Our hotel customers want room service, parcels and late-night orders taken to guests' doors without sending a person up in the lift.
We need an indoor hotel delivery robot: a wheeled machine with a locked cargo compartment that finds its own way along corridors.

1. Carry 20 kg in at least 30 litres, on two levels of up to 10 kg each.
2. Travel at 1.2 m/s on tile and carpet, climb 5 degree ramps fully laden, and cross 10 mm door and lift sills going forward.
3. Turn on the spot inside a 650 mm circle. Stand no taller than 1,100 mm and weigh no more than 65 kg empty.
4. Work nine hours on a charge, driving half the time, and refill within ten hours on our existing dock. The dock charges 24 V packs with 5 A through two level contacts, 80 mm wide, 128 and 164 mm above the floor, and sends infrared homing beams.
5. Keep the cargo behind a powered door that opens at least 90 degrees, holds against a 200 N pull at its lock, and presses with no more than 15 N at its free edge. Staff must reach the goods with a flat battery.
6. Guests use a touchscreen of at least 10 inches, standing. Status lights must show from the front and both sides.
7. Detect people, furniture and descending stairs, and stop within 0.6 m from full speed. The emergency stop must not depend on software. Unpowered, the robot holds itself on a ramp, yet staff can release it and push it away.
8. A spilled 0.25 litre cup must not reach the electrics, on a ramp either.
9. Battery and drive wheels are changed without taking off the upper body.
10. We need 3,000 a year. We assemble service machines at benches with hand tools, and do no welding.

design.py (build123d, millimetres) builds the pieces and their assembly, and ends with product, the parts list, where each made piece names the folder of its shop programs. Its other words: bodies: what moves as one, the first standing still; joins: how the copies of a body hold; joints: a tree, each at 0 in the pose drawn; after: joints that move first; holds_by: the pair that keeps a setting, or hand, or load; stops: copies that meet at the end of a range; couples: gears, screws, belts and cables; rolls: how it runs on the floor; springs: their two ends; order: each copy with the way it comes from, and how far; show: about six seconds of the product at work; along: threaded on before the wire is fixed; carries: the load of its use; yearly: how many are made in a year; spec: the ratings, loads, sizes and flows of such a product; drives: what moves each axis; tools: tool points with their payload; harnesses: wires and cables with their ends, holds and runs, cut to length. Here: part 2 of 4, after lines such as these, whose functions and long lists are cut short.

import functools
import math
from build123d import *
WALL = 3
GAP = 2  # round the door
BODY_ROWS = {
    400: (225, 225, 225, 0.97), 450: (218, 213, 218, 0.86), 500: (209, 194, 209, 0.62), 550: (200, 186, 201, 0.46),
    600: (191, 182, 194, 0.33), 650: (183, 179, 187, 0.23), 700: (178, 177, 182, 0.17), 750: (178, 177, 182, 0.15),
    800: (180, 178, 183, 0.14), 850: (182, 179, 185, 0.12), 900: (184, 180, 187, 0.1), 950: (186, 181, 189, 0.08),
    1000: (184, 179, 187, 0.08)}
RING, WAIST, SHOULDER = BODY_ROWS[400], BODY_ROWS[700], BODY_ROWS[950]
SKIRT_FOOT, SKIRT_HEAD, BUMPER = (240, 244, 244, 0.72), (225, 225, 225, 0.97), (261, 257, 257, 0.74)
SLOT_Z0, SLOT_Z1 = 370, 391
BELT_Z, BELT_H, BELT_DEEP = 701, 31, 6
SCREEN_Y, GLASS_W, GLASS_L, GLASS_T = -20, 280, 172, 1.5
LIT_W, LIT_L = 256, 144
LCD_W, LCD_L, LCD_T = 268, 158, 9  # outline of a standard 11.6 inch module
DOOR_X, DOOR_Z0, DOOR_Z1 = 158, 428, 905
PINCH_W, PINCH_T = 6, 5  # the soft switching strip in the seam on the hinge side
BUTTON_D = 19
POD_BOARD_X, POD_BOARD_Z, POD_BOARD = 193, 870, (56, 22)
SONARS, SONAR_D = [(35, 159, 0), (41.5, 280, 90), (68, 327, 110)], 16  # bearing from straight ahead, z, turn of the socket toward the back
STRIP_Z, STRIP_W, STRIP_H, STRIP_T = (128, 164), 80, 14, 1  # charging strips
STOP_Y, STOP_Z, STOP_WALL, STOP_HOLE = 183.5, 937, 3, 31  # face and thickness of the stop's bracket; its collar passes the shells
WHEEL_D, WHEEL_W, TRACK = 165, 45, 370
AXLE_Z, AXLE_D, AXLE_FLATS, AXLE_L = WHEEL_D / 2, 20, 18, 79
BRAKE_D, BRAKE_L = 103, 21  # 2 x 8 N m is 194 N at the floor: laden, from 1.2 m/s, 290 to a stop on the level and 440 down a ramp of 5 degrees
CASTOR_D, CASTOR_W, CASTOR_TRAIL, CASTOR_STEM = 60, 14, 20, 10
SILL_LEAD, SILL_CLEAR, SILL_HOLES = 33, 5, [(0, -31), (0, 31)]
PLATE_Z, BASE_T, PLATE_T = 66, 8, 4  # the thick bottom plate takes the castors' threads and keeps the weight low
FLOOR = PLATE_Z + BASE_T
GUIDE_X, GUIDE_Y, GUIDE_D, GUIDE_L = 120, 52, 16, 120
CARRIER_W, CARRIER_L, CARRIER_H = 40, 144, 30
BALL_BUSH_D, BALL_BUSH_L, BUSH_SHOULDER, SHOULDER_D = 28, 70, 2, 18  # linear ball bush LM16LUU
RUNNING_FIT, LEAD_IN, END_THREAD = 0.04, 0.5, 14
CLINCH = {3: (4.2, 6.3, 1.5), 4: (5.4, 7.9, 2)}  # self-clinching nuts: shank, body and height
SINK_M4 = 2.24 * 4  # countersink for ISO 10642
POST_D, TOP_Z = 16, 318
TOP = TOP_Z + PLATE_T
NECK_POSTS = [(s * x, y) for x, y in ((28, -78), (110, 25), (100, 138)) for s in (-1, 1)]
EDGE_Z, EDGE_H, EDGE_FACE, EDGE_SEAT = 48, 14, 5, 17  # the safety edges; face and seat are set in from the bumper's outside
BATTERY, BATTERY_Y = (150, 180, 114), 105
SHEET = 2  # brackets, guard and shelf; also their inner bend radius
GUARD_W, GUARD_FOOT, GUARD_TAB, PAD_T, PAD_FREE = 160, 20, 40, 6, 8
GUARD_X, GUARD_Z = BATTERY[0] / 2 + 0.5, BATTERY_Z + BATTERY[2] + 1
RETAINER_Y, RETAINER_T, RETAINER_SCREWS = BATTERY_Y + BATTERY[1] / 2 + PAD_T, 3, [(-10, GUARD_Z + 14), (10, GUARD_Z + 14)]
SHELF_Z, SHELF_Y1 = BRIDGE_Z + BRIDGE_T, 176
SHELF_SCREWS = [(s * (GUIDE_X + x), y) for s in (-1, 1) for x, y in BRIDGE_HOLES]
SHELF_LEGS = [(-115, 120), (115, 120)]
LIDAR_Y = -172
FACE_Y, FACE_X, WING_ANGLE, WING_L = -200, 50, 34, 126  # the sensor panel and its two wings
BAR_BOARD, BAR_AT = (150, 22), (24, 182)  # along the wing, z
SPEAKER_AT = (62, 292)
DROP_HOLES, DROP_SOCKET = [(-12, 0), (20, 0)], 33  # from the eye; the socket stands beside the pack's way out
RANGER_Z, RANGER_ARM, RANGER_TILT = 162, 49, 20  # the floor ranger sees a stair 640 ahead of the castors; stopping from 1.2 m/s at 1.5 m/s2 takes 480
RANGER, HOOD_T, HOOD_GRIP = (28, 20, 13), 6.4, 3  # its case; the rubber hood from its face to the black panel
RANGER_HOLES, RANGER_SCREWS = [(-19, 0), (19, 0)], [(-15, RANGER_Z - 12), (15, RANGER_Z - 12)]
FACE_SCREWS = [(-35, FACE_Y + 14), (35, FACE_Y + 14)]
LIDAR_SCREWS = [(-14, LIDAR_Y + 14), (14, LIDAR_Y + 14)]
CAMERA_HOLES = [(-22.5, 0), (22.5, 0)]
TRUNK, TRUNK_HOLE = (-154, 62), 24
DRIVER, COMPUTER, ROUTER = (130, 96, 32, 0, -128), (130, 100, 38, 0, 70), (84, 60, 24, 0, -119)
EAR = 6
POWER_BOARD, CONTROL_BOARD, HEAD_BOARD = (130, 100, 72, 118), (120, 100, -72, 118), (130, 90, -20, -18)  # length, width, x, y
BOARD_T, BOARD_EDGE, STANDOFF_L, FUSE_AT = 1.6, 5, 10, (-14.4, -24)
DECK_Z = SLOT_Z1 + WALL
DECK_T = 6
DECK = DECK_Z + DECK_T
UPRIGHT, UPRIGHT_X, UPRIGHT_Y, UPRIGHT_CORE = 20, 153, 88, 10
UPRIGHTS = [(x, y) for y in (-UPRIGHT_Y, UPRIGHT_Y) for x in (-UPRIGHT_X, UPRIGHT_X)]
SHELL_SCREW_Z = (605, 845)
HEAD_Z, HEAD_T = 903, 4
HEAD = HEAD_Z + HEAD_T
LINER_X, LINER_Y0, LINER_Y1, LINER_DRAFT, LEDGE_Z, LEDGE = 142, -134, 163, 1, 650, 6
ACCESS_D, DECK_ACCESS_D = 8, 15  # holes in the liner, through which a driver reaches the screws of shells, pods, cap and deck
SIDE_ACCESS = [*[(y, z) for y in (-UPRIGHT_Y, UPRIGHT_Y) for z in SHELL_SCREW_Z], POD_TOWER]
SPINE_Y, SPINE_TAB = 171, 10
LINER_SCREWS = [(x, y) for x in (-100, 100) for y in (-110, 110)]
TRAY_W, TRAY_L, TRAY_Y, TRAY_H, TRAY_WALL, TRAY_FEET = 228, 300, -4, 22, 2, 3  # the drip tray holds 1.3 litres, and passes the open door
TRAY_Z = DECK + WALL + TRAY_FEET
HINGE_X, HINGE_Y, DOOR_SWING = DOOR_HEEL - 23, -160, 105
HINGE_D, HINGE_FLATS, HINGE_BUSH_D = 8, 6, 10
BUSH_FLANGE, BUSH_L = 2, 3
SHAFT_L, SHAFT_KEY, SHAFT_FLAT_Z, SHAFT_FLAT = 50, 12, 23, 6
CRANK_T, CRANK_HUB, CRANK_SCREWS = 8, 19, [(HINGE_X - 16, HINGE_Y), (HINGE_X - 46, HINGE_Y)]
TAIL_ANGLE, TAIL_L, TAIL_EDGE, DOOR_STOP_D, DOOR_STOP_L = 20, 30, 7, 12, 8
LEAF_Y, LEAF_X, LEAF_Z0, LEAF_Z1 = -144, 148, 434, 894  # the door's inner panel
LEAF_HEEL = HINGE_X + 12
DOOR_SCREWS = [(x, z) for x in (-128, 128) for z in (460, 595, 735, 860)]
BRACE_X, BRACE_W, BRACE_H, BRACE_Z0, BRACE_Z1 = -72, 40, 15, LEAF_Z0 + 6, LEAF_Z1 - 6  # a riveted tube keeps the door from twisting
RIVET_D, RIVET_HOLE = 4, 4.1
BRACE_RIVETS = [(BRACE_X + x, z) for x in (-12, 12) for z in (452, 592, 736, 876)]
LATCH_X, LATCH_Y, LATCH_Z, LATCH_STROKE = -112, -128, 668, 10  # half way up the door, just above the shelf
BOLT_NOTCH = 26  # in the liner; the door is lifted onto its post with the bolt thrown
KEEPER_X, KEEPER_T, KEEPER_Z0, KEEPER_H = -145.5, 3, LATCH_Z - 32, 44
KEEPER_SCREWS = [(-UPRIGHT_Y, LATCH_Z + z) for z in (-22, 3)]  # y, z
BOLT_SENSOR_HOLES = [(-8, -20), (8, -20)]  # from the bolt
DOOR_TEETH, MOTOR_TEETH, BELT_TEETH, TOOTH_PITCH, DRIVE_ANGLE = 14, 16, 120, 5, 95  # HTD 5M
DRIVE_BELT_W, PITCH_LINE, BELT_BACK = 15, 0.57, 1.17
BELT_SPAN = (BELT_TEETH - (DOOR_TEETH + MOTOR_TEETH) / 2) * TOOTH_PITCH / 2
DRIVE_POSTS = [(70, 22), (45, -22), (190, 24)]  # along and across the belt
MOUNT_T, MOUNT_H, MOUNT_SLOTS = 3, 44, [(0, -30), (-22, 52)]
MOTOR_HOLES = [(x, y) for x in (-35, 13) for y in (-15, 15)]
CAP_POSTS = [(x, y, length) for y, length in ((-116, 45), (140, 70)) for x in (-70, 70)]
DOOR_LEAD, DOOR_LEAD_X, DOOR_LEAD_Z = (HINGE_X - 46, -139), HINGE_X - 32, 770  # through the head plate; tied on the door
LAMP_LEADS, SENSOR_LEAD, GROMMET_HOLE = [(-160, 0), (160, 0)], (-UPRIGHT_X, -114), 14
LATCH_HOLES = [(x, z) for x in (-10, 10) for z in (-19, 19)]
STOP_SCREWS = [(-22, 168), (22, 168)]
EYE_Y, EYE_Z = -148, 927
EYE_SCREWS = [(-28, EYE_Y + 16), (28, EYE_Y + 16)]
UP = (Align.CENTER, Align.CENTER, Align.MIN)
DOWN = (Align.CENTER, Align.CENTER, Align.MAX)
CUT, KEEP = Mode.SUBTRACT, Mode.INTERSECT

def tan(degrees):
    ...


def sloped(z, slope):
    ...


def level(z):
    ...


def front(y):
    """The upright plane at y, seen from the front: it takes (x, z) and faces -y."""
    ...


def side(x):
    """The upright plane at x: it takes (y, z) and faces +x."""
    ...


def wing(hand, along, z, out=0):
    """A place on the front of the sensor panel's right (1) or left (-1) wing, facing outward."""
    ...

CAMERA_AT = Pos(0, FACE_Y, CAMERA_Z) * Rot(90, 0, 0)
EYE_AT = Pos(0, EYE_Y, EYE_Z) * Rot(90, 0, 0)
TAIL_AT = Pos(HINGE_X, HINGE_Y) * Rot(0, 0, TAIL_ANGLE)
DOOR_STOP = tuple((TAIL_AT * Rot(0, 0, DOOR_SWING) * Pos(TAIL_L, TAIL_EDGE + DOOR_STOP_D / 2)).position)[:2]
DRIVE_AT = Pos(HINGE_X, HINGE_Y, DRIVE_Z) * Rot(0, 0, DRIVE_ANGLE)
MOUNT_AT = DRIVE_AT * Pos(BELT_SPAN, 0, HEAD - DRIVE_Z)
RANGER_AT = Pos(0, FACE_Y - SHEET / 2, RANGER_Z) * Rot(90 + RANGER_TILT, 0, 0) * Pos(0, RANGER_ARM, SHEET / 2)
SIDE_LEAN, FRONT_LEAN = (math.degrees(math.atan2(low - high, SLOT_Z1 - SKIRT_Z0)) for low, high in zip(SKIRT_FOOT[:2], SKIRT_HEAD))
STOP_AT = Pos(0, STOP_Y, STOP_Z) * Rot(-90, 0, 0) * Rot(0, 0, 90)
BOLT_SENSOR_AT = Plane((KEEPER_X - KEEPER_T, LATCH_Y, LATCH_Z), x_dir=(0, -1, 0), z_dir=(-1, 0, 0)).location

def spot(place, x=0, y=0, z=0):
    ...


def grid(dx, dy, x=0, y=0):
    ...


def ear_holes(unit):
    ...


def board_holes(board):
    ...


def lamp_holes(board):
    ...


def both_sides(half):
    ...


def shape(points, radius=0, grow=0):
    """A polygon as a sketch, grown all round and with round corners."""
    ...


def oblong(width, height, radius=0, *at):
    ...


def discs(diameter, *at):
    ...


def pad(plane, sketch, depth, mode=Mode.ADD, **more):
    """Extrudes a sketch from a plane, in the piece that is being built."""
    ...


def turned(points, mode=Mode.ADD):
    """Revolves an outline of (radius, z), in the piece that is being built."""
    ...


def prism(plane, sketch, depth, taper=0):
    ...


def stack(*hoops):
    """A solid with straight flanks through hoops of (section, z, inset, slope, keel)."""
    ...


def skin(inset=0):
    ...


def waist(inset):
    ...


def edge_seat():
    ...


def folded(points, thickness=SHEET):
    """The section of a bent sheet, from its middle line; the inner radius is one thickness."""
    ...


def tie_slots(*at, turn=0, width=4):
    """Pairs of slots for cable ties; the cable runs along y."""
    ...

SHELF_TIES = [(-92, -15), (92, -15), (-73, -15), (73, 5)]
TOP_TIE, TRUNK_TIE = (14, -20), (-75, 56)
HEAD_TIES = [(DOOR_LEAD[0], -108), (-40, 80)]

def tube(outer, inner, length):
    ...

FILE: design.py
def make_battery_retainer():
    with BuildPart() as retainer:
        pad(front(RETAINER_Y), oblong(GUARD_TAB, 64, 4, (0, GUARD_Z - 10)) - discs(4.5, *RETAINER_SCREWS), -RETAINER_T)
    return retainer.part


def make_board_shelf():
    with BuildPart() as shelf:
        with BuildSketch(level(SHELF_Z)):
            add(shape(both_sides([(62, 50), (62, -33), (154, -33), (154, 150), (136, SHELF_Y1)]), 6))
            add(discs(12, (-GUIDE_X, GUIDE_Y), (GUIDE_X, GUIDE_Y)), mode=CUT)
            add(discs(6.6, *SHELF_LEGS), mode=CUT)
            add(discs(4.5, *SHELF_SCREWS), mode=CUT)
            add(discs(4.2, *board_holes(POWER_BOARD), *board_holes(CONTROL_BOARD)), mode=CUT)
            add(tie_slots(*SHELF_TIES) + tie_slots(TRUNK_TIE, turn=90), mode=CUT)
        extrude(amount=SHEET)
    return shelf.part


def make_sensor_panel():
    tip = wing(1, WING_L, 0, -SHEET / 2).position
    y, low, high = FACE_Y + SHEET / 2, FLOOR + SHEET / 2, TOP_Z - SHEET / 2
    with BuildPart() as panel:
        pad(level(FLOOR + 28), folded(both_sides([(tip.X, tip.Y), (FACE_X - tan(WING_ANGLE / 2) * SHEET / 2, y)])), TOP_Z - FLOOR - 32)
        pad(side(0), folded([(y + 21, low), (y, low), (y, high), (y + 21, high)]), 42, both=True)
        pad(level(FLOOR), discs(4.5, *FACE_SCREWS), SHEET, CUT)
        pad(level(TOP_Z), discs(CLINCH[4][0], *FACE_SCREWS), -SHEET, CUT)
        pad(CAMERA_AT, discs(3.4, *CAMERA_HOLES) + oblong(22, 14, 4), -SHEET, CUT)
        for hand in (-1, 1):
            pad(wing(hand, *BAR_AT) * Rot(0, 0, 90), discs(4.2, *lamp_holes(BAR_BOARD)) + oblong(20, 16, 4), -SHEET, CUT)
            pad(wing(hand, *SPEAKER_AT), discs(CLINCH[3][0], *grid(SPEAKER_FRAME_PITCH, SPEAKER_FRAME_PITCH)) + discs(SPEAKER_FRAME_CUT), -SHEET, CUT)
        pad(front(FACE_Y), discs(CLINCH[3][0], *RANGER_SCREWS), -SHEET, CUT)
    return panel.part


def make_ranger_bracket():
    y, tip = FACE_Y - SHEET / 2, spot(RANGER_AT, y=10, z=-SHEET / 2)
    with BuildPart() as bracket:
        pad(side(0), folded([(y, RANGER_Z - 18), (y, RANGER_Z), (y - (tip[2] - RANGER_Z) * tan(RANGER_TILT), tip[2])]), 26, both=True)
        pad(front(FACE_Y), discs(3.4, *RANGER_SCREWS), SHEET, CUT)
        pad(RANGER_AT, discs(CLINCH[3][0], *RANGER_HOLES), SHEET + 1, CUT, both=True)
    return bracket.part


def make_ranger_hood():
    """It grips the ranger's case and presses on the black panel. Its middle wall keeps the emitter's light from the receiver."""
    with BuildPart() as hood:
        pad(level(-HOOD_GRIP), oblong(RANGER[0] + 4, RANGER[1] + 4, 5), 3 * HOOD_T, taper=1)
        split(bisect_by=sloped(HOOD_T, -RANGER_TILT - FRONT_LEAN), keep=Keep.BOTTOM)
        pad(Plane.XY, oblong(RANGER[0] - 0.4, RANGER[1] - 0.4, 2.8), -HOOD_GRIP, CUT)
        pad(Plane.XY, oblong(12, 17, 2, (-7, 0), (7, 0)), 3 * HOOD_T, CUT, taper=-1)
    return hood.part


def make_charging_strip():
    x = (STRIP_W - STRIP_T) / 2
    with BuildPart() as strip:
        pad(Plane.XZ, folded(both_sides([(x, -12), (x, STRIP_T / 2)]), STRIP_T), STRIP_H / 2, both=True)
        pad(side(0), discs(2.5, (0, -8.5)), STRIP_W, CUT, both=True)  # solder eyes
    return strip.part


def circuit_board(size, holes, pegs=()):
    with BuildPart() as board:
        pad(Plane.XY, oblong(*size[:2], 2) - discs(3.2, *holes), BOARD_T)
        if pegs:
            pad(Plane.XY, discs(2.4, *pegs), BOARD_T, CUT)
    return board.part


def make_power_board():
    return circuit_board(POWER_BOARD, board_holes(POWER_BOARD[:2]), [FUSE_AT])


def make_control_board():
    return circuit_board(CONTROL_BOARD, board_holes(CONTROL_BOARD[:2]))


def make_head_board():
    return circuit_board(HEAD_BOARD, board_holes(HEAD_BOARD[:2]))


def make_bar_lamp_board():
    return circuit_board(BAR_BOARD, lamp_holes(BAR_BOARD))


def make_pod_lamp_board():
    return circuit_board(POD_BOARD, lamp_holes(POD_BOARD))


# ================================================================ body frame, door and head
def upright_section():
    """A 20 x 20 extrusion with four slots, which take screw heads, and a core hole for M5."""
    half, floor = UPRIGHT / 2, UPRIGHT_CORE / 2
    with BuildSketch() as section:
        RectangleRounded(UPRIGHT, UPRIGHT, 1.5)
        with PolarLocations(0, 4):
            add(shape(both_sides([(3.5, floor), (3.9, half + 1)]), 0.4), mode=CUT)
        Circle(2.1, mode=CUT)
    return section.sketch


def make_upright():
    length = HEAD_Z - DECK
    with BuildPart() as upright:
        pad(Plane.XY, upright_section(), length)
        pad(Plane.XY, discs(5), END_THREAD, CUT)
        pad(level(length), discs(5), -END_THREAD, CUT)
        pad(side(0), discs(3.8, *[(0, z - DECK) for z in SHELL_SCREW_Z]), UPRIGHT, CUT, both=True)
        pad(side(0), discs(4, *[(0, z - DECK) for _, z in KEEPER_SCREWS]), UPRIGHT, CUT, both=True)
    return upright.part


def make_spine():
    """It backs the seam between the shells; its tabs stand in the deck and the head plate."""
    back = [(section[2] - WALL - 0.8, z) for z, section in BODY_ROWS.items() if z < HEAD_Z and z != 700]
    groove = [(WAIST[2] - WALL - 0.4 - deep, BELT_Z + z) for deep, z in ((0, -22), (BELT_DEEP, -19), (BELT_DEEP, 19), (0, 22))]
    a, b, top = SPINE_Y - SPINE_TAB / 2, SPINE_Y + SPINE_TAB / 2, HEAD_Z - 0.3
    with BuildPart() as spine:
        pad(side(0), shape([(LINER_Y1 - 7.5, DECK), (a, DECK), (a, DECK_Z + 1), (b, DECK_Z + 1), (b, DECK), (217, DECK), (217, DOOR_Z0 - 8),
                            *sorted(back[1:] + groove, key=lambda p: p[1]), (back[-1][0], top), (b, top), (b, HEAD), (a, HEAD), (a, top), (LINER_Y1 + 1, top)]),
            DECK_T / 2, both=True)
    return spine.part


def spine_slot():
    return oblong(DECK_T + 0.4, SPINE_TAB + 0.4, 0, (0, SPINE_Y))


def liner_body(inset=0, past=0):
    """Floor and shelf ledges are level; the mould opens one draft angle above them."""
    with BuildPart() as body:
        for y in (LINER_Y0 - past, LINER_Y1 - inset):
            lean = (y - LINER_Y0) * tan(LINER_DRAFT)
            x, ledge = LINER_X - lean - inset, LEDGE_Z - WALL + inset
            with BuildSketch(front(y)) as section:
                add(shape(both_sides([(x - LEDGE, DECK + inset), (x - LEDGE, ledge), (x, ledge), (x, HEAD_Z - 4 - 2 * lean - inset)])))
                rows = section.vertices().group_by(Axis.Y)
                fillet(rows[0] + rows[-1], 15 - inset)
        loft(ruled=True)
        split(bisect_by=Plane((0, LINER_Y1 - inset, HEAD_Z), z_dir=(0, -1, tan(LINER_DRAFT))))
    return body.part


def make_liner(drilled=True):
    with BuildPart() as liner:
        add(liner_body())
        add(liner_body(WALL, 1), mode=CUT)
        pad(side(-LINER_X - 1), oblong(26, BOLT_NOTCH, 3, (LINER_Y0, LATCH_Z)), 6, CUT)  # the latch bolt passes here
        pad(level(LEAF_Z1 - 3), oblong(50, 24, 3, (HINGE_X - 10, LINER_Y0)), 12, CUT)  # and the crank's tail here
        if drilled:
            pad(level(DECK), discs(4.5, *LINER_SCREWS) + discs(DECK_ACCESS_D, *NECK_POSTS), WALL + 1, CUT)
            pad(side(0), discs(ACCESS_D, *SIDE_ACCESS), LINER_X, CUT, both=True)
            pad(level(HEAD_Z), discs(ACCESS_D, *[p[:2] for p in CAP_POSTS]), -20, CUT)
    return liner.part


def tray_body(inset=0):
    return prism(level(TRAY_Z + inset), oblong(TRAY_W - 2 * inset, TRAY_L - 2 * inset, 14 - inset, (0, TRAY_Y)), TRAY_H, -8)


def make_drip_tray():
    """It reaches under the door and lifts out for washing. Rings round the liner's screw heads locate it."""
    with BuildPart() as tray:
        add(tray_body())
        fillet(tray.edges().group_by(Axis.Z)[0], 2 * TRAY_WALL)
        add(tray_body(TRAY_WALL), mode=CUT)
        fillet(tray.faces().filter_by(Plane.XY).sort_by(Axis.Z)[1].edges(), TRAY_WALL)
        pad(level(TRAY_Z), oblong(1.4, 266, 0.5, *[(x, 5) for x in range(-84, 85, 42)]) + discs(11.4, *LINER_SCREWS), -TRAY_FEET, taper=1)
        pad(level(TRAY_Z), discs(8.4, *LINER_SCREWS), -TRAY_FEET, CUT, taper=-1)
    return tray.part


def make_cargo_shelf():
    """It lifts off its ledges, and passes the open door tilted by 30 degrees."""
    x, y0, y1, z = LINER_X - WALL - 0.8, LINER_Y0 + 6, LINER_Y1 - WALL - 5.5, LEDGE_Z + SHEET / 2
    with BuildPart() as shelf:
        pad(level(LEDGE_Z), shape(both_sides([(x, y0 + 6), (x - (y1 - y0) * tan(LINER_DRAFT), y1)]), 4), SHEET)
        pad(side(0), folded([(y0, z - 15), (y0, z), (y0 + 20, z)]), x - 14, both=True)
    return shelf.part


MOUNT_SCREWS = [tuple(spot(MOUNT_AT, *p)[:2]) for p in MOUNT_SLOTS]


def make_head_plate():
    with BuildPart() as plate:
        with BuildSketch(level(HEAD_Z)):
            with Locations((0, 3)):
                RectangleRounded(346, 346, 38)
            add(oblong(80, 30, 5, (0, 168.5)))  # carries the stop's bracket
            sweep = [(0, 0), (-12, 27), (60, 27), (60, -30), (0, -30)]  # of the door's edge
            add(shape([(HINGE_X + x, HINGE_Y + y) for x, y in sweep], 2) - discs(19, (HINGE_X, HINGE_Y)), mode=CUT)
            add(discs(HINGE_BUSH_D, (HINGE_X, HINGE_Y)), mode=CUT)
            add(discs(5.5, *UPRIGHTS) + discs(6.6, DOOR_STOP), mode=CUT)
            add(discs(4.2, *board_holes(HEAD_BOARD)), mode=CUT)
            add(discs(4, *[tuple(spot(DRIVE_AT, *p)[:2]) for p in DRIVE_POSTS]), mode=CUT)
            add(discs(CLINCH[4][0], *STOP_SCREWS, *EYE_SCREWS, *MOUNT_SCREWS), mode=CUT)
            add(discs(3.6, *[p[:2] for p in CAP_POSTS]), mode=CUT)
            add(discs(GROMMET_HOLE, DOOR_LEAD, *LAMP_LEADS, SENSOR_LEAD), mode=CUT)
            add(discs(TRUNK_HOLE, TRUNK) + spine_slot(), mode=CUT)
            add(tie_slots(*HEAD_TIES), mode=CUT)
        extrude(amount=HEAD_T)
    return plate.part


def key_hole():
    """Its play lies behind the shaft, where the crank's set screw takes it up."""
    return discs(HINGE_D + 0.2, (HINGE_X, HINGE_Y)) & oblong(20, HINGE_FLATS + 0.2, 0, (HINGE_X, HINGE_Y + 0.1))


def make_door_crank(drilled=True):
    """It takes the drive's torque from the shaft's flats into the door's top flange; its tail meets the stop when the door is open."""
    with BuildPart() as crank:
        with BuildSketch(level(LEAF_Z1)):
            add(oblong(54, 15, 5, (HINGE_X - 26, HINGE_Y)) + discs(CRANK_HUB, (HINGE_X, HINGE_Y)))
            add(TAIL_AT * shape([(-2, -8.5), (TAIL_L + 5, -1), (TAIL_L + 5, TAIL_EDGE), (-2, TAIL_EDGE)], 2))
            add(key_hole(), mode=CUT)
        extrude(amount=CRANK_T)
        if drilled:
            with Locations(*[(x, y, LEAF_Z1 + CRANK_T) for x, y in CRANK_SCREWS]):
                CounterSinkHole(2.25, SINK_M4 / 2, counter_sink_angle=90)
            pad(front(HINGE_Y), discs(4, (HINGE_X, LEAF_Z1 + CRANK_T / 2)), -CRANK_HUB, CUT)
    return crank.part


def make_door_stop():
    return tube(DOOR_STOP_D, 6, DOOR_STOP_L)


def make_door_panel():
    y, low, high = LEAF_Y - SHEET / 2, LEAF_Z0 + SHEET / 2, LEAF_Z1 - SHEET / 2
    with BuildPart() as panel:
        pad(side(0), folded([(-220, low), (y, low), (y, high), (-220, high)]), LEAF_X, both=True)
        for z, corner, middle in ((LEAF_Z0, -163, -213), (LEAF_Z1 - SHEET, -168.5, -175.5)):  # the flanges follow the skin
            with BuildSketch(level(z)):
                with BuildLine():
                    ThreePointArc((-LEAF_X, corner), (0, middle), (LEAF_X, corner))
                    Polyline((LEAF_X, corner), (LEAF_X, -230), (-LEAF_X, -230), (-LEAF_X, corner))
                make_face()
            extrude(amount=SHEET, mode=CUT)
        split(bisect_by=side(LEAF_HEEL), keep=Keep.BOTTOM)
        hinge = (HINGE_X, HINGE_Y)
        pad(level(LEAF_Z0), discs(HINGE_BUSH_D, hinge), SHEET, CUT)
        pad(level(LEAF_Z1), key_hole() + discs(CLINCH[4][0], *CRANK_SCREWS), -SHEET, CUT)
        pad(front(LEAF_Y), discs(4, *DOOR_SCREWS) + discs(RIVET_HOLE, *BRACE_RIVETS), SHEET, CUT)
        pad(front(LEAF_Y), discs(CLINCH[3][0], *[(LATCH_X + x, LATCH_Z + z) for x, z in LATCH_HOLES]), SHEET, CUT)
        pad(front(LEAF_Y), discs(10, (LATCH_X + 12, LATCH_Z)) + discs(GROMMET_HOLE, (DOOR_LEAD_X, DOOR_LEAD_Z - 30)), SHEET, CUT)
        pad(front(LEAF_Y), tie_slots((DOOR_LEAD_X, DOOR_LEAD_Z + 6)), SHEET, CUT)
    return panel.part


BRACE_AT = (BRACE_X, LEAF_Y - SHEET - BRACE_H / 2)


def make_door_brace():
    with BuildPart() as brace:
        pad(level(BRACE_Z0), oblong(BRACE_W, BRACE_H, 0, BRACE_AT) - oblong(BRACE_W - 2 * SHEET, BRACE_H - 2 * SHEET, 0, BRACE_AT), BRACE_Z1 - BRACE_Z0)
        pad(front(LEAF_Y - SHEET), discs(RIVET_HOLE, *BRACE_RIVETS), SHEET, CUT)
    return brace.part


def make_hinge_bush():
    """Its flange lies under z = 0."""
    seat, bore = HINGE_BUSH_D / 2 + 0.04, HINGE_D / 2 + 0.05
    with BuildPart() as bush:
        turned([(bore + 0.3, -BUSH_FLANGE), (7, -BUSH_FLANGE), (7, 0), (seat, 0), (seat, BUSH_L - 0.3), (seat - 0.3, BUSH_L), (bore, BUSH_L), (bore, 0.3 - BUSH_FLANGE)])
    return bush.part


def make_hinge_post():
    """The door stands on its shoulder; the short pin lets the door be tilted in."""
    shoulder, pin = LEAF_Z0 - BUSH_FLANGE - DECK, HINGE_D / 2 - 0.1
    with BuildPart() as pivot:
        turned([(2.5, 0), (7 - LEAD_IN, 0), (7, LEAD_IN), (7, shoulder - 2), (5, shoulder), (pin, shoulder), (pin, shoulder + 4.5), (pin - 1, shoulder + 5.5), (0, shoulder + 5.5),
                (0, END_THREAD + 4.3), (2.1, END_THREAD + 3), (2.1, END_THREAD), (2.5, END_THREAD)])
    return pivot.part


def make_hinge_shaft():
    """Two flats key its lower end into the door's crank, where a set screw clamps them; a third takes the pulley's set screw."""
    with BuildPart() as shaft:
        Cylinder((HINGE_D - 0.02) / 2, SHAFT_L, align=UP)
        chamfer(shaft.edges().filter_by(GeomType.CIRCLE), LEAD_IN)
        pad(Plane.XY, oblong(HINGE_D, 2, 0, (0, HINGE_FLATS / 2 + 1), (0, -HINGE_FLATS / 2 - 1)), SHAFT_KEY, CUT)
        pad(level(SHAFT_FLAT_Z), oblong(HINGE_D, 2, 0, (0, HINGE_FLATS / 2 + 1)), SHAFT_FLAT / 2, CUT, both=True)
    return shaft.part


def make_drive_plate():
    """It holds the hinge shaft's upper bush, and keeps the leads off the belt."""
    with BuildPart() as plate:
        outline = shape([(-9, -8), (12, -10), (38, -29), (56, -29), (80, -18), (200, -18), (200, 31), (62, 29), (30, 12), (-9, 9)], 7)
        pad(Plane.XY, outline - discs(HINGE_BUSH_D) - discs(4.5, *DRIVE_POSTS), SHEET)
    return plate.part


def make_motor_mount():
    """A channel with the motor on top and a bush for the shaft's end below. It slides in two slots, open to a driver from above, to tension the belt."""
    low, high, holes = MOUNT_T / 2, MOUNT_H - MOUNT_T / 2, [(y, -x) for x, y in MOTOR_HOLES]
    with BuildPart() as mount:
        pad(front(44), folded([(-21, low), (29, low), (29, high), (-21, high)], MOUNT_T), 66)
        pad(Plane.XY, oblong(48, 98, 4, (-8, 11)), MOUNT_T)
        pad(level(MOUNT_H), discs(14) + discs(4.5, *holes), -MOUNT_T, CUT)
        with BuildSketch():
            add(discs(HINGE_BUSH_D) + discs(9, *holes))
            with Locations(*MOUNT_SLOTS):
                SlotOverall(10.5, 4.5)
        extrude(amount=MOUNT_T, mode=CUT)
    return mount.part


def make_keeper():
    """It is screwed to the outside of the front left upright, and steps in to the bolt."""
    x, foot, step = KEEPER_X - KEEPER_T / 2, -UPRIGHT_X - (UPRIGHT + KEEPER_T) / 2, -UPRIGHT_Y - 15
    with BuildPart() as keeper:
        pad(level(KEEPER_Z0), folded([(foot, UPRIGHT / 2 - UPRIGHT_Y), (foot, step), (x, step), (x, LEAF_Y + 1)], KEEPER_T), KEEPER_H)
        with BuildSketch(side(foot)), Locations(*KEEPER_SCREWS):  # it is set to the shut door, 1.5 each way
            SlotOverall(7.5, 4.5)
        extrude(amount=KEEPER_T, both=True, mode=CUT)
        pad(BOLT_SENSOR_AT, oblong(11, 13, 0.5, (-1, 0)) + discs(3, *BOLT_SENSOR_HOLES), -KEEPER_T, CUT)
    return keeper.part


def make_stop_bracket():
    """It takes a blow on the button into the head plate, over the spine."""
    y, z = STOP_Y - STOP_WALL / 2, HEAD + STOP_WALL / 2
    with BuildPart() as bracket:
        pad(side(0), folded([(y - 36, z), (y, z), (y, STOP_Z + 20)], STOP_WALL), 30, both=True)
        pad(level(HEAD), discs(4.5, *STOP_SCREWS), STOP_WALL, CUT)
        pad(STOP_AT, discs(22.3) + oblong(4, 3.2, 0, (-11, 0)), -STOP_WALL, CUT)  # 22 mm control hole with its key notch, IEC 60947-5-1
    return bracket.part


def make_camera_bracket():
    y, z = EYE_Y + SHEET / 2, HEAD + SHEET / 2
    with BuildPart() as bracket:
        pad(side(0), folded([(y + 22, z), (y, z), (y, EYE_Z + 11)]), 36, both=True)
        pad(level(HEAD), discs(4.5, *EYE_SCREWS), SHEET, CUT)
        pad(EYE_AT, discs(3.4, *CAMERA_HOLES) + oblong(20, 11, 3), -SHEET, CUT)
    return bracket.part


# ================================================================ bought units
# Plug: width, height and depth of its socket's mouth.
PLUGS = {"XT60": (15.5, 8.2, 2), "MR30": (11.7, 5.5, 6), "USB-A": (13, 6, 12), "USB-C": (9, 3.4, 6.5), "RJ45": (13.5, 13, 2), "SMA": (8, 8, 2),
         **{f"JST PH {n}": (2 * n + 1.8, 4.5, 4.5) for n in range(2, 10)}, **{f"JST XH {n}": (2.5 * n + 2.3, 5.7, 5) for n in range(2, 7)}}
X, Y, Z, NX, NY, NZ = (1, 0, 0), (0, 1, 0), (0, 0, 1), (-1, 0, 0), (0, -1, 0), (0, 0, -1)
SONAR_L = 14
# Socket: plug, mouth, way out and row of pins, in its unit's coordinates.
SOCKETS = {
    "Battery": {"out": ("XT60", (24, BATTERY[1] / 2, 62), Y, X)},
    "Wheel driver": {name: (plug, (x, DRIVER[1] / 2, 17), Y, X) for name, plug, x in (
        ("phases 1", "MR30", -55), ("sensors 1", "JST PH 7", -36), ("bus", "JST PH 3", -18), ("power", "XT60", 0), ("enable", "JST XH 3", 18),
        ("sensors 2", "JST PH 7", 36), ("phases 2", "MR30", 55))},
    "Computer": {**{name: (plug, (x, COMPUTER[1] / 2, 20), Y, X) for name, plug, x in (
        ("power", "JST XH 2", 45), ("head", "RJ45", 26), ("camera", "USB-A", 5), ("router", "RJ45", -20), ("bus", "JST PH 4", -42))},
        "lidar": ("USB-A", (0, -COMPUTER[1] / 2, 20), NY, X)},
    "Router": {name: (plug, (x, ROUTER[1] / 2, 14), Y, X) for name, plug, x in (("lan", "RJ45", 20), ("aerial 1", "SMA", 35), ("aerial 2", "SMA", 4), ("power", "JST PH 2", -32))},
    "Lidar": {"usb": ("USB-C", (0, 28, 14), Y, X)},
    "Depth camera": {"usb": ("USB-C", (0, 0, 0), NZ, X)},
    **dict.fromkeys(("Sonar", "Dock eye"), {"out": ("JST PH 3", (0, SONAR_D / 2 - 1.5, 3.5 - SONAR_L), Y, X)}),
    "Reflex sensor": {"out": ("JST PH 3", (DROP_SOCKET, 0, 8), Z, Y)},
    "Bolt sensor": {"out": ("JST PH 3", (-11, 10, 4), Y, X)},
    "Floor ranger": {"out": ("JST PH 4", (0, -10, 7), NY, X)},
    "Door motor": {"out": ("JST PH 6", (-100, 14, -16.5), Y, Z)},
    "Touchscreen": {"lan": ("RJ45", (-45, 42, -19), NX, Y), "power": ("JST XH 4", (-45, 12, -19), NX, Y), "camera": ("USB-C", (45, -20, -19), X, Y)},
}


def sockets(unit):
    for plug, mouth, out, row in SOCKETS[unit].values():
        width, height, deep = PLUGS[plug]
        pad(Plane(mouth, x_dir=row, z_dir=out), oblong(width + 0.4, height + 0.4), -deep, CUT)


def boxed_unit(name, unit, fins=0):
    length, width, height = unit[:3]
    with BuildPart() as case:
        pad(Plane.XY, oblong(length, width, 3), height)
        pad(Plane.XY, oblong(length + 4 * EAR, width, 3) - discs(4.5, *ear_holes(unit[:3])), SHEET)
        if fins:
            pad(level(height), oblong(4, width, 0, *[((k - (fins - 1) / 2) * 8, 0) for k in range(fins)]), -6, CUT)
        sockets(name)
    return case.part


def make_battery():
    with BuildPart() as pack:
        pad(Plane.XY, oblong(*BATTERY[:2], 6), BATTERY[2])
        sockets("Battery")
    return pack.part


def block(length, width, height):
    with BuildPart() as piece:
        Box(length, width, height, align=UP)
    return piece.part


# The hub motor lies along z, with its axle toward -z.
def make_hub_stator():
    with BuildPart() as stator:
        turned([(0, -AXLE_L), (AXLE_D / 2, -AXLE_L), (AXLE_D / 2, -12), (12, -12), (12, -3), (32, -3), (32, -9), (38, -9), (38, 7), (32, 7), (32, 1),
                (12, 1), (12, 10), (AXLE_D / 2, 10), (AXLE_D / 2, 17), (0, 17)])
        with BuildSketch(level(-9)):
            with PolarLocations(46.5, 27):
                Rectangle(19, 5)
        extrude(amount=16)
        pad(level(-AXLE_L), oblong(2, AXLE_D, 0, (AXLE_FLATS / 2 + 1, 0), (-AXLE_FLATS / 2 - 1, 0)), AXLE_L - (TRACK - CARRIER_W) / 2 + GUIDE_X, CUT)
    return stator.part


def make_hub_brake():
    """Springs clamp a disc on the cover's spigot unless the coil has current. With a dead pack, the lever frees it, and stays over centre until it is thrown back."""
    with BuildPart() as brake:
        turned([(AXLE_D / 2, -23 - BRAKE_L), (BRAKE_D / 2 - 2, -23 - BRAKE_L), (BRAKE_D / 2, -21 - BRAKE_L), (BRAKE_D / 2, -23), (15.5, -23), (15.5, -29), (AXLE_D / 2, -29)])
        pad(level(-28), oblong(3, 95, 1, (BRAKE_D / 2 - 15, 47.5)), -10)
    return brake.part


def make_hub_winding():
    with BuildPart() as winding:
        turned([(39, -13), (52, -13), (52, 11), (39, 11)])
        add(make_hub_stator(), mode=CUT)
    return winding.part


def make_hub_shell():
    with BuildPart() as shell:
        turned([(0, 18), (14, 18), (14, 17), (16, 17), (16, 10), (20, 10), (20, 15), (60, 15), (60, -16), (66, -16), (66, 20), (24, 20), (20, 22), (0, 22)])
    return shell.part


def make_hub_cover():
    with BuildPart() as cover:
        turned([(10.5, -28), (15, -28), (15, -22), (20, -22), (24, -20), (66, -20), (66, -16), (20, -16), (20, -12), (16, -12), (16, -19), (14, -19), (14, -20), (10.5, -20)])
        with Locations((0, 0, -20)), PolarLocations(62, 6):
            Cylinder(3, 1.5, align=DOWN)
    return cover.part


def make_hub_tyre():
    with BuildPart() as tyre:
        Cylinder(WHEEL_D / 2, WHEEL_W)
        fillet(tyre.edges().filter_by(GeomType.CIRCLE), 7)
        Cylinder(66, WHEEL_W, mode=CUT)
        for z in (-9, 6):
            turned([(WHEEL_D / 2 - 2, z), (WHEEL_D, z), (WHEEL_D, z + 3), (WHEEL_D / 2 - 2, z + 3)], CUT)
    return tyre.part

CASTOR_AXLE = (CASTOR_TRAIL, CASTOR_D / 2 - PLATE_Z)  # y, z under the castor's top face


def make_castor_mount():
    """It screws into the bottom plate from below."""
    with BuildPart() as mount:
        Cylinder(CASTOR_STEM / 2, 12, align=UP)
        pad(Plane.XY, hexagon(17), -3.5)
        pad(level(-3.5), discs(22), -2.5)  # ball race
        Cylinder(4, 31, align=DOWN)
    return mount.part


def make_castor_fork():
    with BuildPart() as fork:
        pad(level(-6.05), discs(16), -32)
        pad(side(0), shape([(0, -8), (26, -8), (42, -24), (30, -48), (10, -48), (0, -38)], 3), 8, both=True)
        pad(side(0), discs(8, CASTOR_AXLE), 22, both=True)
        Cylinder(4.05, 31.2, align=DOWN, mode=CUT)
    return fork.part


def make_castor_wheel():
    with BuildPart() as wheel:
        Cylinder(CASTOR_D / 2, CASTOR_W)
        fillet(wheel.edges().filter_by(GeomType.CIRCLE), 3)
        for z in (-CASTOR_W / 2, CASTOR_W / 2 - 1.5):
            pad(level(z), discs(CASTOR_D - 14) - discs(14), 1.5, CUT)
        Hole(4.05)
    return wheel.part


SILL_AXLE = SILL_CLEAR + CASTOR_D / 2


def make_sill_fork():
    z = SILL_AXLE - PLATE_Z
    with BuildPart() as fork:
        pad(Plane.XY, oblong(16, 76, 4) - discs(5.5, *SILL_HOLES), -3)
        pad(side(0), shape(both_sides([(8, z - 9), (23, 0)]), 3), 8, both=True)
        pad(side(0), discs(8, (0, z)), 22, both=True)
    return fork.part


def make_lidar():
    with BuildPart() as lidar:
        pad(Plane.XY, oblong(56, 56, 6), 38)
        Cylinder(27.5, SLOT_Z1 - TOP - 1, align=UP)
        fillet(lidar.edges().group_by(Axis.Z)[-1], 3)
        pad(Plane.XY, discs(3, *[(x, y - LIDAR_Y) for x, y in LIDAR_SCREWS]), 8, CUT)
        sockets("Lidar")
    return lidar.part


def make_depth_camera():
    with BuildPart() as camera:
        pad(Plane.XY, oblong(90, 22, 10), 22)
        pad(level(22), discs(9, (-9, 0), (9, 0)), -1, CUT)
        pad(Plane.XY, discs(3, *CAMERA_HOLES), 6, CUT)
        sockets("Depth camera")
    return camera.part


def round_sensor(unit):
    """It snaps into the wall from outside, and its face stands 0.8 proud of the skin."""
    r = SONAR_D / 2
    with BuildPart() as sensor:
        turned([(0, -SONAR_L), (r, -SONAR_L), (r, -WALL - 3), (r + 0.6, -WALL - 0.5), (r, -WALL - 0.5), (r, 0), (r + 1.5, 0), (r + 0.8, 0.8), (0, 0.8)])
        pad(level(-SONAR_L), oblong(SONAR_D, 3, 0, (0, r)), 7, CUT)
        sockets(unit)
    return sensor.part


def make_floor_ranger():
    with BuildPart() as ranger:
        pad(Plane.XY, oblong(46, 10, 4) - discs(3.4, *RANGER_HOLES), 2)
        pad(Plane.XY, oblong(*RANGER[:2], 3), RANGER[2])
        pad(level(RANGER[2]), discs(9, (-6, 0), (6, 0)), -1, CUT)
        sockets("Floor ranger")
    return ranger.part


def make_reflex_sensor():
    """Its eye reaches down through the plate, and the pack slides over its flat end."""
    with BuildPart() as sensor:
        pad(Plane.XY, oblong(53, 11, 3, (10.5, 0)) - discs(3.4, *DROP_HOLES), 2)
        pad(Plane.XY, oblong(23, 11, 0, (4, 0)), 4)
        pad(Plane.XY, discs(10), -BASE_T)
        pad(Plane.XY, oblong(8, 11, 1, (DROP_SOCKET, 0)), 8)
        sockets("Reflex sensor")
    return sensor.part


def make_bolt_sensor():
    """Its beam crosses behind the keeper's window, 2.5 off the steel. Only a bolt that has gone right through breaks it."""
    with BuildPart() as sensor:
        pad(Plane.XY, oblong(26, 16, 2, (0, -17)) - discs(3.4, *BOLT_SENSOR_HOLES), 2)
        pad(Plane.XY, oblong(24, 20, 1, (-5, 0)) - oblong(16, 13, 0, (2, 0)), 8)
        sockets("Bolt sensor")
    return sensor.part


def make_pinch_strip():
    """A hollow rubber bead on the shell's edge, bonded by a lip inside the wall. It switches at 10 N after 1, and gives 3 more, while the seam closes at 9 mm/s.
    Its foot is cut on a slant, and its lip is cut away at the belt. It is drawn solid"""
    edge, low, high = DOOR_X + GAP, DOOR_Z0 + 8, HEAD_Z - 3
    with BuildPart() as strip:
        add(prism(front(-130), shape([(edge, low), (edge, high), (edge - PINCH_W, high), (edge - PINCH_W, low + 25), (edge - 2.5, low)]), 60) & skin(-0.2))
        for z0, z1 in ((low, BELT_Z - 22), (BELT_Z + 22, high)):
            add(prism(front(-130), oblong(5, z1 - z0, 0, (edge + 1.5, (z0 + z1) / 2)), 60) & skin(WALL))
        add(skin(PINCH_T), mode=CUT)
    return strip.part


def make_safety_edge():
    """A hollow rubber strip that switches after 2 wherever it is pressed, and gives 6 more. It is drawn solid"""
    with BuildPart() as edge:
        add(stack((BUMPER, EDGE_Z + 0.5, EDGE_FACE), (BUMPER, EDGE_Z + 0.5 + EDGE_H, EDGE_FACE)))
        add(edge_seat(), mode=CUT)
        split(bisect_by=front(-4))
    return edge.part


SPEAKER_FRAME_W = 40  # frame's width, both ways
SPEAKER_FRAME_DEEP = 18  # depth behind the flange
SPEAKER_FRAME_CUT = 37  # cut-out
SPEAKER_FRAME_PITCH = 33  # between the screw holes, both ways
SPEAKER_FRAME_HOLE = 3.2  # screw hole
SPEAKER_FRAME_TRAY = 8  # basket depth
SPEAKER_FRAME_MAG = 30  # magnet diameter
SPEAKER_FRAME_MAG_T = 6  # magnet thickness
SPEAKER_FRAME_MAG_ID = 14  # magnet's hole
SPEAKER_FRAME_PLATE = 2  # thickness of each steel plate at the magnet


def make_speaker_frame_frame():
    a, b = SPEAKER_FRAME_CUT / 2 - 1.5, min(SPEAKER_FRAME_MAG / 2 + 3, SPEAKER_FRAME_CUT / 2 - 2)
    with BuildPart() as frame:
        with BuildSketch(Plane.XZ):  # 0.8 mm sheet, pressed to a bowl
            with BuildLine():
                Polyline((0, -SPEAKER_FRAME_TRAY), (b, -SPEAKER_FRAME_TRAY), (a + 0.9, 0), (a + 0.9, 0.8), (a, 0.8), (b - 0.9, -SPEAKER_FRAME_TRAY + 0.8), (0, -SPEAKER_FRAME_TRAY + 0.8), close=True)
            make_face()
        revolve(axis=Axis.Z)
        with PolarLocations((a + b) / 2, 4):
            with Locations((0, 0, -SPEAKER_FRAME_TRAY * 0.48)):
                Box(12, SPEAKER_FRAME_CUT * 0.42, SPEAKER_FRAME_TRAY * 0.5, mode=Mode.SUBTRACT)  # windows behind the cone
        with BuildSketch():
            with BuildSketch(mode=Mode.PRIVATE) as rounds:
                Circle(SPEAKER_FRAME_W / 2)
                with GridLocations(SPEAKER_FRAME_PITCH, SPEAKER_FRAME_PITCH, 2, 2):
                    Circle(SPEAKER_FRAME_HOLE)
            make_hull(rounds.sketch.edges())
            Circle(a, mode=Mode.SUBTRACT)
            with GridLocations(SPEAKER_FRAME_PITCH, SPEAKER_FRAME_PITCH, 2, 2):
                Circle(SPEAKER_FRAME_HOLE / 2, mode=Mode.SUBTRACT)
        extrude(amount=0.8)
        with Locations((0, 0, -SPEAKER_FRAME_TRAY), (0, 0, -SPEAKER_FRAME_TRAY - SPEAKER_FRAME_PLATE - SPEAKER_FRAME_MAG_T)):
            Cylinder(SPEAKER_FRAME_MAG / 2 - 1, SPEAKER_FRAME_PLATE, align=(Align.CENTER, Align.CENTER, Align.MAX))
        with Locations((0, 0, -SPEAKER_FRAME_TRAY)):
            Cylinder(SPEAKER_FRAME_MAG_ID / 2 - 2, SPEAKER_FRAME_DEEP - SPEAKER_FRAME_TRAY, align=(Align.CENTER, Align.CENTER, Align.MAX))  # the pole
    return frame.part


def make_speaker_frame_magnet():
    with BuildPart() as magnet:
        with Locations((0, 0, -SPEAKER_FRAME_TRAY - SPEAKER_FRAME_PLATE)):
            Cylinder(SPEAKER_FRAME_MAG / 2, SPEAKER_FRAME_MAG_T, align=(Align.CENTER, Align.CENTER, Align.MAX))
            Cylinder(SPEAKER_FRAME_MAG_ID / 2, SPEAKER_FRAME_MAG_T, align=(Align.CENTER, Align.CENTER, Align.MAX), mode=Mode.SUBTRACT)
        chamfer(magnet.edges().filter_by(GeomType.CIRCLE), 0.5)
    return magnet.part


def make_speaker_frame_cone():
    a, c, low, roll = SPEAKER_FRAME_CUT / 2 - 1.5, SPEAKER_FRAME_MAG_ID / 2 - 1.4, -SPEAKER_FRAME_TRAY + 2.5, 0.08 * SPEAKER_FRAME_W
    with BuildPart() as cone:
        with BuildSketch(Plane.XZ):  # edge, half-round roll, cone and dust cap: one curve drawn twice, 0.4 mm apart
            with BuildLine():
                for z in (0.8, 1.2):
                    Line((a + 1.5, z), (a - 0.5, z))
                    ThreePointArc((a - 0.5, z), (a - 0.5 - roll / 2, z + 0.35 * roll), (a - 0.5 - roll, z))
                    Line((a - 0.5 - roll, z), (c, low + z))
                    ThreePointArc((c, low + z), (c / 2, low + z + 0.26 * c), (0, low + z + 0.35 * c))
                Line((a + 1.5, 0.8), (a + 1.5, 1.2))
                Line((0, low + 0.35 * c + 0.8), (0, low + 0.35 * c + 1.2))
            make_face()
        revolve(axis=Axis.Z)
        with BuildSketch(Plane.XY.offset(0.8)):  # the card ring that holds the edge down
            Circle(SPEAKER_FRAME_W / 2 - 0.5)
            Circle(a + 0.5, mode=Mode.SUBTRACT)
            with GridLocations(SPEAKER_FRAME_PITCH, SPEAKER_FRAME_PITCH, 2, 2):
                Circle(SPEAKER_FRAME_HOLE, mode=Mode.SUBTRACT)
        extrude(amount=1.2)
    return cone.part


def make_speaker_frame_terminals():
    inner = SPEAKER_FRAME_MAG / 2 - 0.9
    long = min(SPEAKER_FRAME_CUT / 2 - 0.8, SPEAKER_FRAME_MAG / 2 + 8) - inner  # so that the tags pass the cut-out
    with BuildPart() as terminals:
        with Locations((0, -inner, -SPEAKER_FRAME_TRAY)):
            Box(10, 2.8, 1, align=(Align.CENTER, Align.MAX, Align.MAX))  # fibre board under the bowl's floor
        with Locations((-3, -inner, -SPEAKER_FRAME_TRAY - 1), (3, -inner, -SPEAKER_FRAME_TRAY - 1)):
            Box(2.4, long, 0.5, align=(Align.CENTER, Align.MAX, Align.MAX))
    return terminals.part


def make_fan_frame():
    with BuildPart() as frame:
        pad(Plane.XY, oblong(60, 60, 4) - discs(57) - discs(3.3, *grid(50, 50)), 15)
        pad(level(13), oblong(58, 4) + oblong(4, 58) + discs(25), 2)
        pad(level(5), discs(3), 8)
    return frame.part


def make_fan_rotor():
    with BuildPart() as rotor:
        pad(level(1), discs(25), 11.9)
        with PolarLocations(19, 7), Locations(Location((0, 0, 7), (40, 0, 0))):
            Box(16, 12, 1)
        pad(level(4.9), discs(3.1), 9, CUT)
    return rotor.part


def make_main_switch():
    with BuildPart() as switch:
        turned([(0, -16), (10, -16), (10, -7), (10.6, -WALL), (10, -WALL), (10, 0), (11.5, 0), (11, 2), (8.5, 2), (8.5, -3), (0, -3)])
        pad(level(-16), oblong(0.8, 4.8, 0, (-4, 0), (4, 0)), -7)
    return switch.part


def make_main_rocker():
    with BuildPart() as rocker:
        pad(level(-3), discs(16.8), 9)
        split(bisect_by=sloped(3.5, 12), keep=Keep.BOTTOM)
    return rocker.part


EMERGENCY_STOP_D = 22  # threaded body in the hole
EMERGENCY_STOP_COLLAR = 29.5  # collar diameter
EMERGENCY_STOP_COLLAR_H = 11  # collar height
EMERGENCY_STOP_HEAD = 30  # mushroom head diameter
EMERGENCY_STOP_HEAD_H = 19  # head height
EMERGENCY_STOP_RISE = 39  # head's top above the panel, without a key
EMERGENCY_STOP_TRAVEL = 5  # travel to the latch
EMERGENCY_STOP_KEY_D = 0  # lock barrel in the head, 0 for twist release
EMERGENCY_STOP_PANEL = 2  # panel thickness that it is drawn for
EMERGENCY_STOP_MAX_PANEL = 5  # thickest panel
EMERGENCY_STOP_NUT = 29  # fixing ring diameter
EMERGENCY_STOP_NUT_H = 6  # fixing ring height
EMERGENCY_STOP_DEEP = 47  # depth behind the panel's front, without solder tabs
EMERGENCY_STOP_BLOCK_W = 10  # width of one contact block
EMERGENCY_STOP_BLOCK_L = 38  # length of the contact blocks
EMERGENCY_STOP_BLOCKS = 2  # contact blocks side by side
EMERGENCY_STOP_SCREW = 5.5  # head of a terminal screw, turned from behind (0: solder tabs)
EMERGENCY_STOP_TERM_W = 0  # solder tab's width (0: screw terminals)
EMERGENCY_STOP_TERM_T = 0  # solder tab's thickness
EMERGENCY_STOP_TERM_L = 0  # solder tab's length


def make_emergency_stop_body():
    with BuildPart() as body:
        Cylinder(EMERGENCY_STOP_COLLAR / 2, EMERGENCY_STOP_COLLAR_H, align=(Align.CENTER, Align.CENTER, Align.MIN))
        fillet(body.edges().group_by(Axis.Z)[-1], 1.2)
        Cylinder(EMERGENCY_STOP_D / 2, EMERGENCY_STOP_MAX_PANEL + EMERGENCY_STOP_NUT_H + 2, rotation=(180, 0, 0), align=(Align.CENTER, Align.CENTER, Align.MIN))
        pad(Plane.XY, oblong(3, 3, 0, (-EMERGENCY_STOP_D / 2, 0)), -EMERGENCY_STOP_PANEL)  # key
        with Locations((0, 0, EMERGENCY_STOP_COLLAR_H)):
            Cylinder(0.41 * EMERGENCY_STOP_D + 0.15, 2 * EMERGENCY_STOP_TRAVEL + 2, mode=Mode.SUBTRACT)  # the head's stem slides here
    return body.part


def make_emergency_stop_head():
    with BuildPart() as head:
        with Locations((0, 0, EMERGENCY_STOP_RISE - EMERGENCY_STOP_HEAD_H / 2)):
            Cylinder(EMERGENCY_STOP_HEAD / 2, EMERGENCY_STOP_HEAD_H)
        fillet(head.edges().group_by(Axis.Z)[-1], 0.5 * EMERGENCY_STOP_HEAD_H)
        fillet(head.edges().group_by(Axis.Z)[0], 1.5)
        with Locations((0, 0, EMERGENCY_STOP_COLLAR_H - 0.8)):
            Cylinder(0.41 * EMERGENCY_STOP_D, EMERGENCY_STOP_RISE - EMERGENCY_STOP_COLLAR_H - 2, align=(Align.CENTER, Align.CENTER, Align.MIN))
        if EMERGENCY_STOP_KEY_D:
            with Locations((0, 0, EMERGENCY_STOP_RISE - 1)):
                Cylinder(EMERGENCY_STOP_KEY_D / 2, 5, align=(Align.CENTER, Align.CENTER, Align.MIN))
            with Locations((0, 0, EMERGENCY_STOP_RISE + 4)):
                Box(2, 0.55 * EMERGENCY_STOP_KEY_D, 6, mode=Mode.SUBTRACT)  # keyway
        else:
            with BuildSketch(Plane.XY.offset(EMERGENCY_STOP_RISE)):  # arrows that show the way to turn
                for a in (0, 120, 240):
                    SlotArc(CenterArc((0, 0), 0.19 * EMERGENCY_STOP_HEAD, a, 60), 0.035 * EMERGENCY_STOP_HEAD)
                    with Locations(Location((0.19 * EMERGENCY_STOP_HEAD * math.cos(math.radians(a)), 0.19 * EMERGENCY_STOP_HEAD * math.sin(math.radians(a)), 0), (0, 0, a + 30))):
                        RegularPolygon(0.07 * EMERGENCY_STOP_HEAD, 3)
            extrude(amount=-0.7, mode=Mode.SUBTRACT)
    return head.part


def make_emergency_stop_nut():
    with BuildPart() as nut:
        with Locations((0, 0, -EMERGENCY_STOP_PANEL - EMERGENCY_STOP_NUT_H / 2)):
            Cylinder(EMERGENCY_STOP_NUT / 2, EMERGENCY_STOP_NUT_H)
            with PolarLocations(EMERGENCY_STOP_NUT / 2, 12):
                Cylinder(0.05 * EMERGENCY_STOP_NUT, EMERGENCY_STOP_NUT_H, mode=Mode.SUBTRACT)
            Cylinder(EMERGENCY_STOP_D / 2, EMERGENCY_STOP_NUT_H, mode=Mode.SUBTRACT)
    return nut.part


def make_emergency_stop_contacts():
    top = -EMERGENCY_STOP_MAX_PANEL - EMERGENCY_STOP_NUT_H - 2
    with BuildPart() as contacts:
        with Locations((0, 0, top - 3)):
            Box(EMERGENCY_STOP_COLLAR, EMERGENCY_STOP_COLLAR, 6)  # coupling on the body's end
        fillet(contacts.edges().filter_by(Axis.Z), 2)
        with Locations((0, 0, (top - 6 - EMERGENCY_STOP_DEEP) / 2)):
            with GridLocations(EMERGENCY_STOP_BLOCK_W, 0, EMERGENCY_STOP_BLOCKS, 1):
                Box(EMERGENCY_STOP_BLOCK_W - 0.3, EMERGENCY_STOP_BLOCK_L, EMERGENCY_STOP_DEEP + top - 6)
        if EMERGENCY_STOP_SCREW:
            with GridLocations(EMERGENCY_STOP_BLOCK_W, EMERGENCY_STOP_BLOCK_L, EMERGENCY_STOP_BLOCKS, 2):
                with Locations((0, 0, 8 - EMERGENCY_STOP_DEEP)):
                    Box(4.5, 12, 4.5, mode=Mode.SUBTRACT)  # the wire goes in at the block's end
            with GridLocations(EMERGENCY_STOP_BLOCK_W, EMERGENCY_STOP_BLOCK_L - 10, EMERGENCY_STOP_BLOCKS, 2):
                with Locations((0, 0, -EMERGENCY_STOP_DEEP)):
                    Cylinder(EMERGENCY_STOP_SCREW / 2 + 0.5, 6, mode=Mode.SUBTRACT)
                with Locations((0, 0, 2.2 - EMERGENCY_STOP_DEEP)):
                    Cylinder(EMERGENCY_STOP_SCREW / 2, 2.4)  # terminal screw, sunk
                with Locations((0, 0, 1 - EMERGENCY_STOP_DEEP)):
                    Box(EMERGENCY_STOP_SCREW, 1, 1.6, mode=Mode.SUBTRACT)
        else:
            with Locations((0, 0, -EMERGENCY_STOP_DEEP - EMERGENCY_STOP_TERM_L / 2)):
                with GridLocations(EMERGENCY_STOP_BLOCK_W, EMERGENCY_STOP_BLOCK_L - 1.6 * EMERGENCY_STOP_TERM_W, EMERGENCY_STOP_BLOCKS, 2):
                    Box(EMERGENCY_STOP_TERM_W, EMERGENCY_STOP_TERM_T, EMERGENCY_STOP_TERM_L)
    return contacts.part


def make_button_body():
    with BuildPart() as body:
        turned([(0, -17), (BUTTON_D / 2, -17), (BUTTON_D / 2, 0), (12, 0), (11, 1.5), (8, 1.5), (8, -3), (0, -3)])
    return body.part


def make_button_cap():
    with BuildPart() as cap:
        turned([(0, -3), (7.95, -3), (7.95, 1.5), (7, 2), (0, 2)])
    return cap.part


def make_touchscreen():
    with BuildPart() as screen:
        pad(Plane.XY, oblong(GLASS_W, GLASS_L, 6) - oblong(LIT_W + 2.4, LIT_L + 2.4), -GLASS_T)
        pad(level(-GLASS_T), oblong(LCD_W, LCD_L), -LCD_T)
        pad(level(-GLASS_T - LCD_T), oblong(90, 92, 3, (0, 12)), -17)  # its computer
        sockets("Touchscreen")
    return screen.part


def lamp_strip(keep):
    with BuildPart() as strip:
        add(waist(BELT_DEEP - 2))
        pad(level(BELT_Z), keep, 5, KEEP, both=True)
        add(waist(BELT_DEEP), mode=CUT)
    return strip.part


def make_latch():
    y = LATCH_Y - LEAF_Y
    with BuildPart() as latch:
        pad(front(0), oblong(30, 46, 3) - discs(3.4, *LATCH_HOLES), -2)
        pad(front(0), oblong(40, 27), -24)
        pad(side(-20), oblong(8.2, 10.2, 0, (y, 0)), 6, CUT)
        pad(side(-14), oblong(12.2, 14.2, 0, (y, 0)), 10 + LATCH_STROKE, CUT)
    return latch.part


def make_latch_bolt():
    y = LATCH_Y - LEAF_Y
    with BuildPart() as bolt:
        pad(Plane.XY, shape([(-14, y - 4), (-14, y + 4), (-32, y + 4), (-41, y - 3), (-41, y - 4)]), 5, both=True)
        pad(side(-14), oblong(12, 14, 0, (y, 0)), 10)
    return bolt.part


def make_door_motor():
    with BuildPart() as motor:
        pad(Plane.XY, oblong(58, 40, 3, (-11, 0)), -33)
        Cylinder(6.5, 1, align=UP)
        pad(side(-40), discs(31.5, (0, -16.5)), -52)
        pad(side(-92), oblong(28, 28, 5, (0, -16.5)), -14)  # encoder
        pad(level(1), discs(HINGE_D + 0.1), -31, CUT)
        pad(Plane.XY, discs(4, *MOTOR_HOLES), -8, CUT)
        sockets("Door motor")
    return motor.part


def make_door_motor_shaft():
    with BuildPart() as shaft:
        pad(level(-30), discs(HINGE_D), 30 + MOUNT_H - 0.5)
        pad(level(3), oblong(HINGE_D, 2, 0, (0, HINGE_FLATS / 2 + 1)), 12, CUT)
    return shaft.part


# Pulleys and belt are drawn about the belt's middle.
PULLEY_SCREW_Z, CLUTCH_SCREW_Z, CLUTCH_SEAT = -11.5, 19, 16


def tip_radius(teeth):
    return teeth * TOOTH_PITCH / (2 * math.pi) - PITCH_LINE


def tooth_gaps(teeth):
    with BuildSketch() as gaps:
        with PolarLocations(tip_radius(teeth), teeth):
            SlotOverall(4.4, 3.2)
    return gaps.sketch


def make_pulley():
    with BuildPart() as pulley:
        tip = tip_radius(DOOR_TEETH)
        turned([(HINGE_D / 2, -15), (8, -15), (8, -8), (tip, -8), (tip, 10), (HINGE_D / 2, 10)])
        pad(level(-8), tooth_gaps(DOOR_TEETH), 18, CUT)
        pad(front(0), discs(4, (0, PULLEY_SCREW_Z)), -10, CUT)
    return pulley.part


def make_clutch_pulley():
    with BuildPart() as pulley:
        tip = tip_radius(MOTOR_TEETH)
        half = [(tip, 8), (tip + 2.5, 8), (tip + 2.5, 9), (CLUTCH_SEAT / 2 + 0.03, 9)]
        turned(half + [(r, -z) for r, z in half[::-1]])
        pad(Plane.XY, tooth_gaps(MOTOR_TEETH), 8, CUT, both=True)
    return pulley.part


def make_clutch_hub():
    """A nut and disc springs squeeze the pulley between two linings. It slips at 3 N m: 9 N on the door's edge, and 236 N in a belt that works at 270."""
    r = CLUTCH_SEAT / 2
    with BuildPart() as hub:
        turned([(HINGE_D / 2, -12), (12.5, -12), (12.5, -9), (r, -9), (r, 9), (12.5, 9), (12.5, 11.5), (r, 13), (r, 22.5), (HINGE_D / 2, 22.5)])
        pad(level(12.5), hexagon(21) - discs(HINGE_D), 3.5)
        pad(front(0), discs(4, (0, CLUTCH_SCREW_Z)), -10, CUT)
    return hub.part


def belt_outline(grow=0):
    small, large = tip_radius(DOOR_TEETH) + grow, tip_radius(MOTOR_TEETH) + grow
    lean = math.degrees(math.asin((large - small) / BELT_SPAN))
    near, far = ([Vector(x, 0) + Vector(0, s * r).rotate(Axis.Z, s * lean) for s in (-1, 1)] for x, r in ((0, small), (BELT_SPAN, large)))
    with BuildSketch() as outline:
        with BuildLine():
            ThreePointArc(near[0], (-small, 0), near[1])
            Line(near[1], far[1])
            ThreePointArc(far[1], (BELT_SPAN + large, 0), far[0])
            Line(far[0], near[0])
        make_face()
    return outline.sketch


def make_drive_belt():  # its teeth are left off
    with BuildPart() as belt:
        pad(Plane.XY, belt_outline(PITCH_LINE + BELT_BACK) - belt_outline(), DRIVE_BELT_W / 2, both=True)
    return belt.part


# ================================================================ standard parts
def make_guide_bush():  # its balls and seals are left off
    r, bore = BALL_BUSH_D / 2 - 0.01, (GUIDE_D + RUNNING_FIT) / 2
    with BuildPart() as bush:
        half = [(bore, 0), (r - LEAD_IN, 0), (r, LEAD_IN), (r, 8.5), (r - 0.5, 8.5), (r - 0.5, 10.1), (r, 10.1)]
        turned(half + [(x, BALL_BUSH_L - z) for x, z in half[::-1]])
    return bush.part


def make_blind_rivet():  # as set, with the stump of its mandrel in it
    r, back = RIVET_D / 2, -2 * SHEET
    with BuildPart() as rivet:
        turned([(0, 0.5), (1.2, 0.5), (1.2, 1.7), (2.7, 1.4), (4.2, 0.6), (4.2, 0), (r, 0), (r, back), (2.7, back), (2.9, back - 1.6), (2.2, back - 4), (1.6, back - 5.6), (0, back - 5.6)])
    return rivet.part


def blanking_plug(hole):
    r = hole / 2
    with BuildPart() as plug:
        turned([(0, 0.2 - WALL), (r - 0.3, 0.2 - WALL), (r + 0.15, 1 - WALL), (r + 0.15, 0), (r + 2, 0), (r + 1, 1), (0, 1)])
    return plug.part


def grommet(hole, sheet):
    r, t = hole / 2, sheet / 2
    with BuildPart() as ring:
        half = [(r, t), (r + 2, t), (r + 1.5, t + 1.5), (r - 1, t + 1.5), (r - 1.5, t + 0.75)]
        turned(half + [(x, -z) for x, z in half[::-1]])
    return ring.part
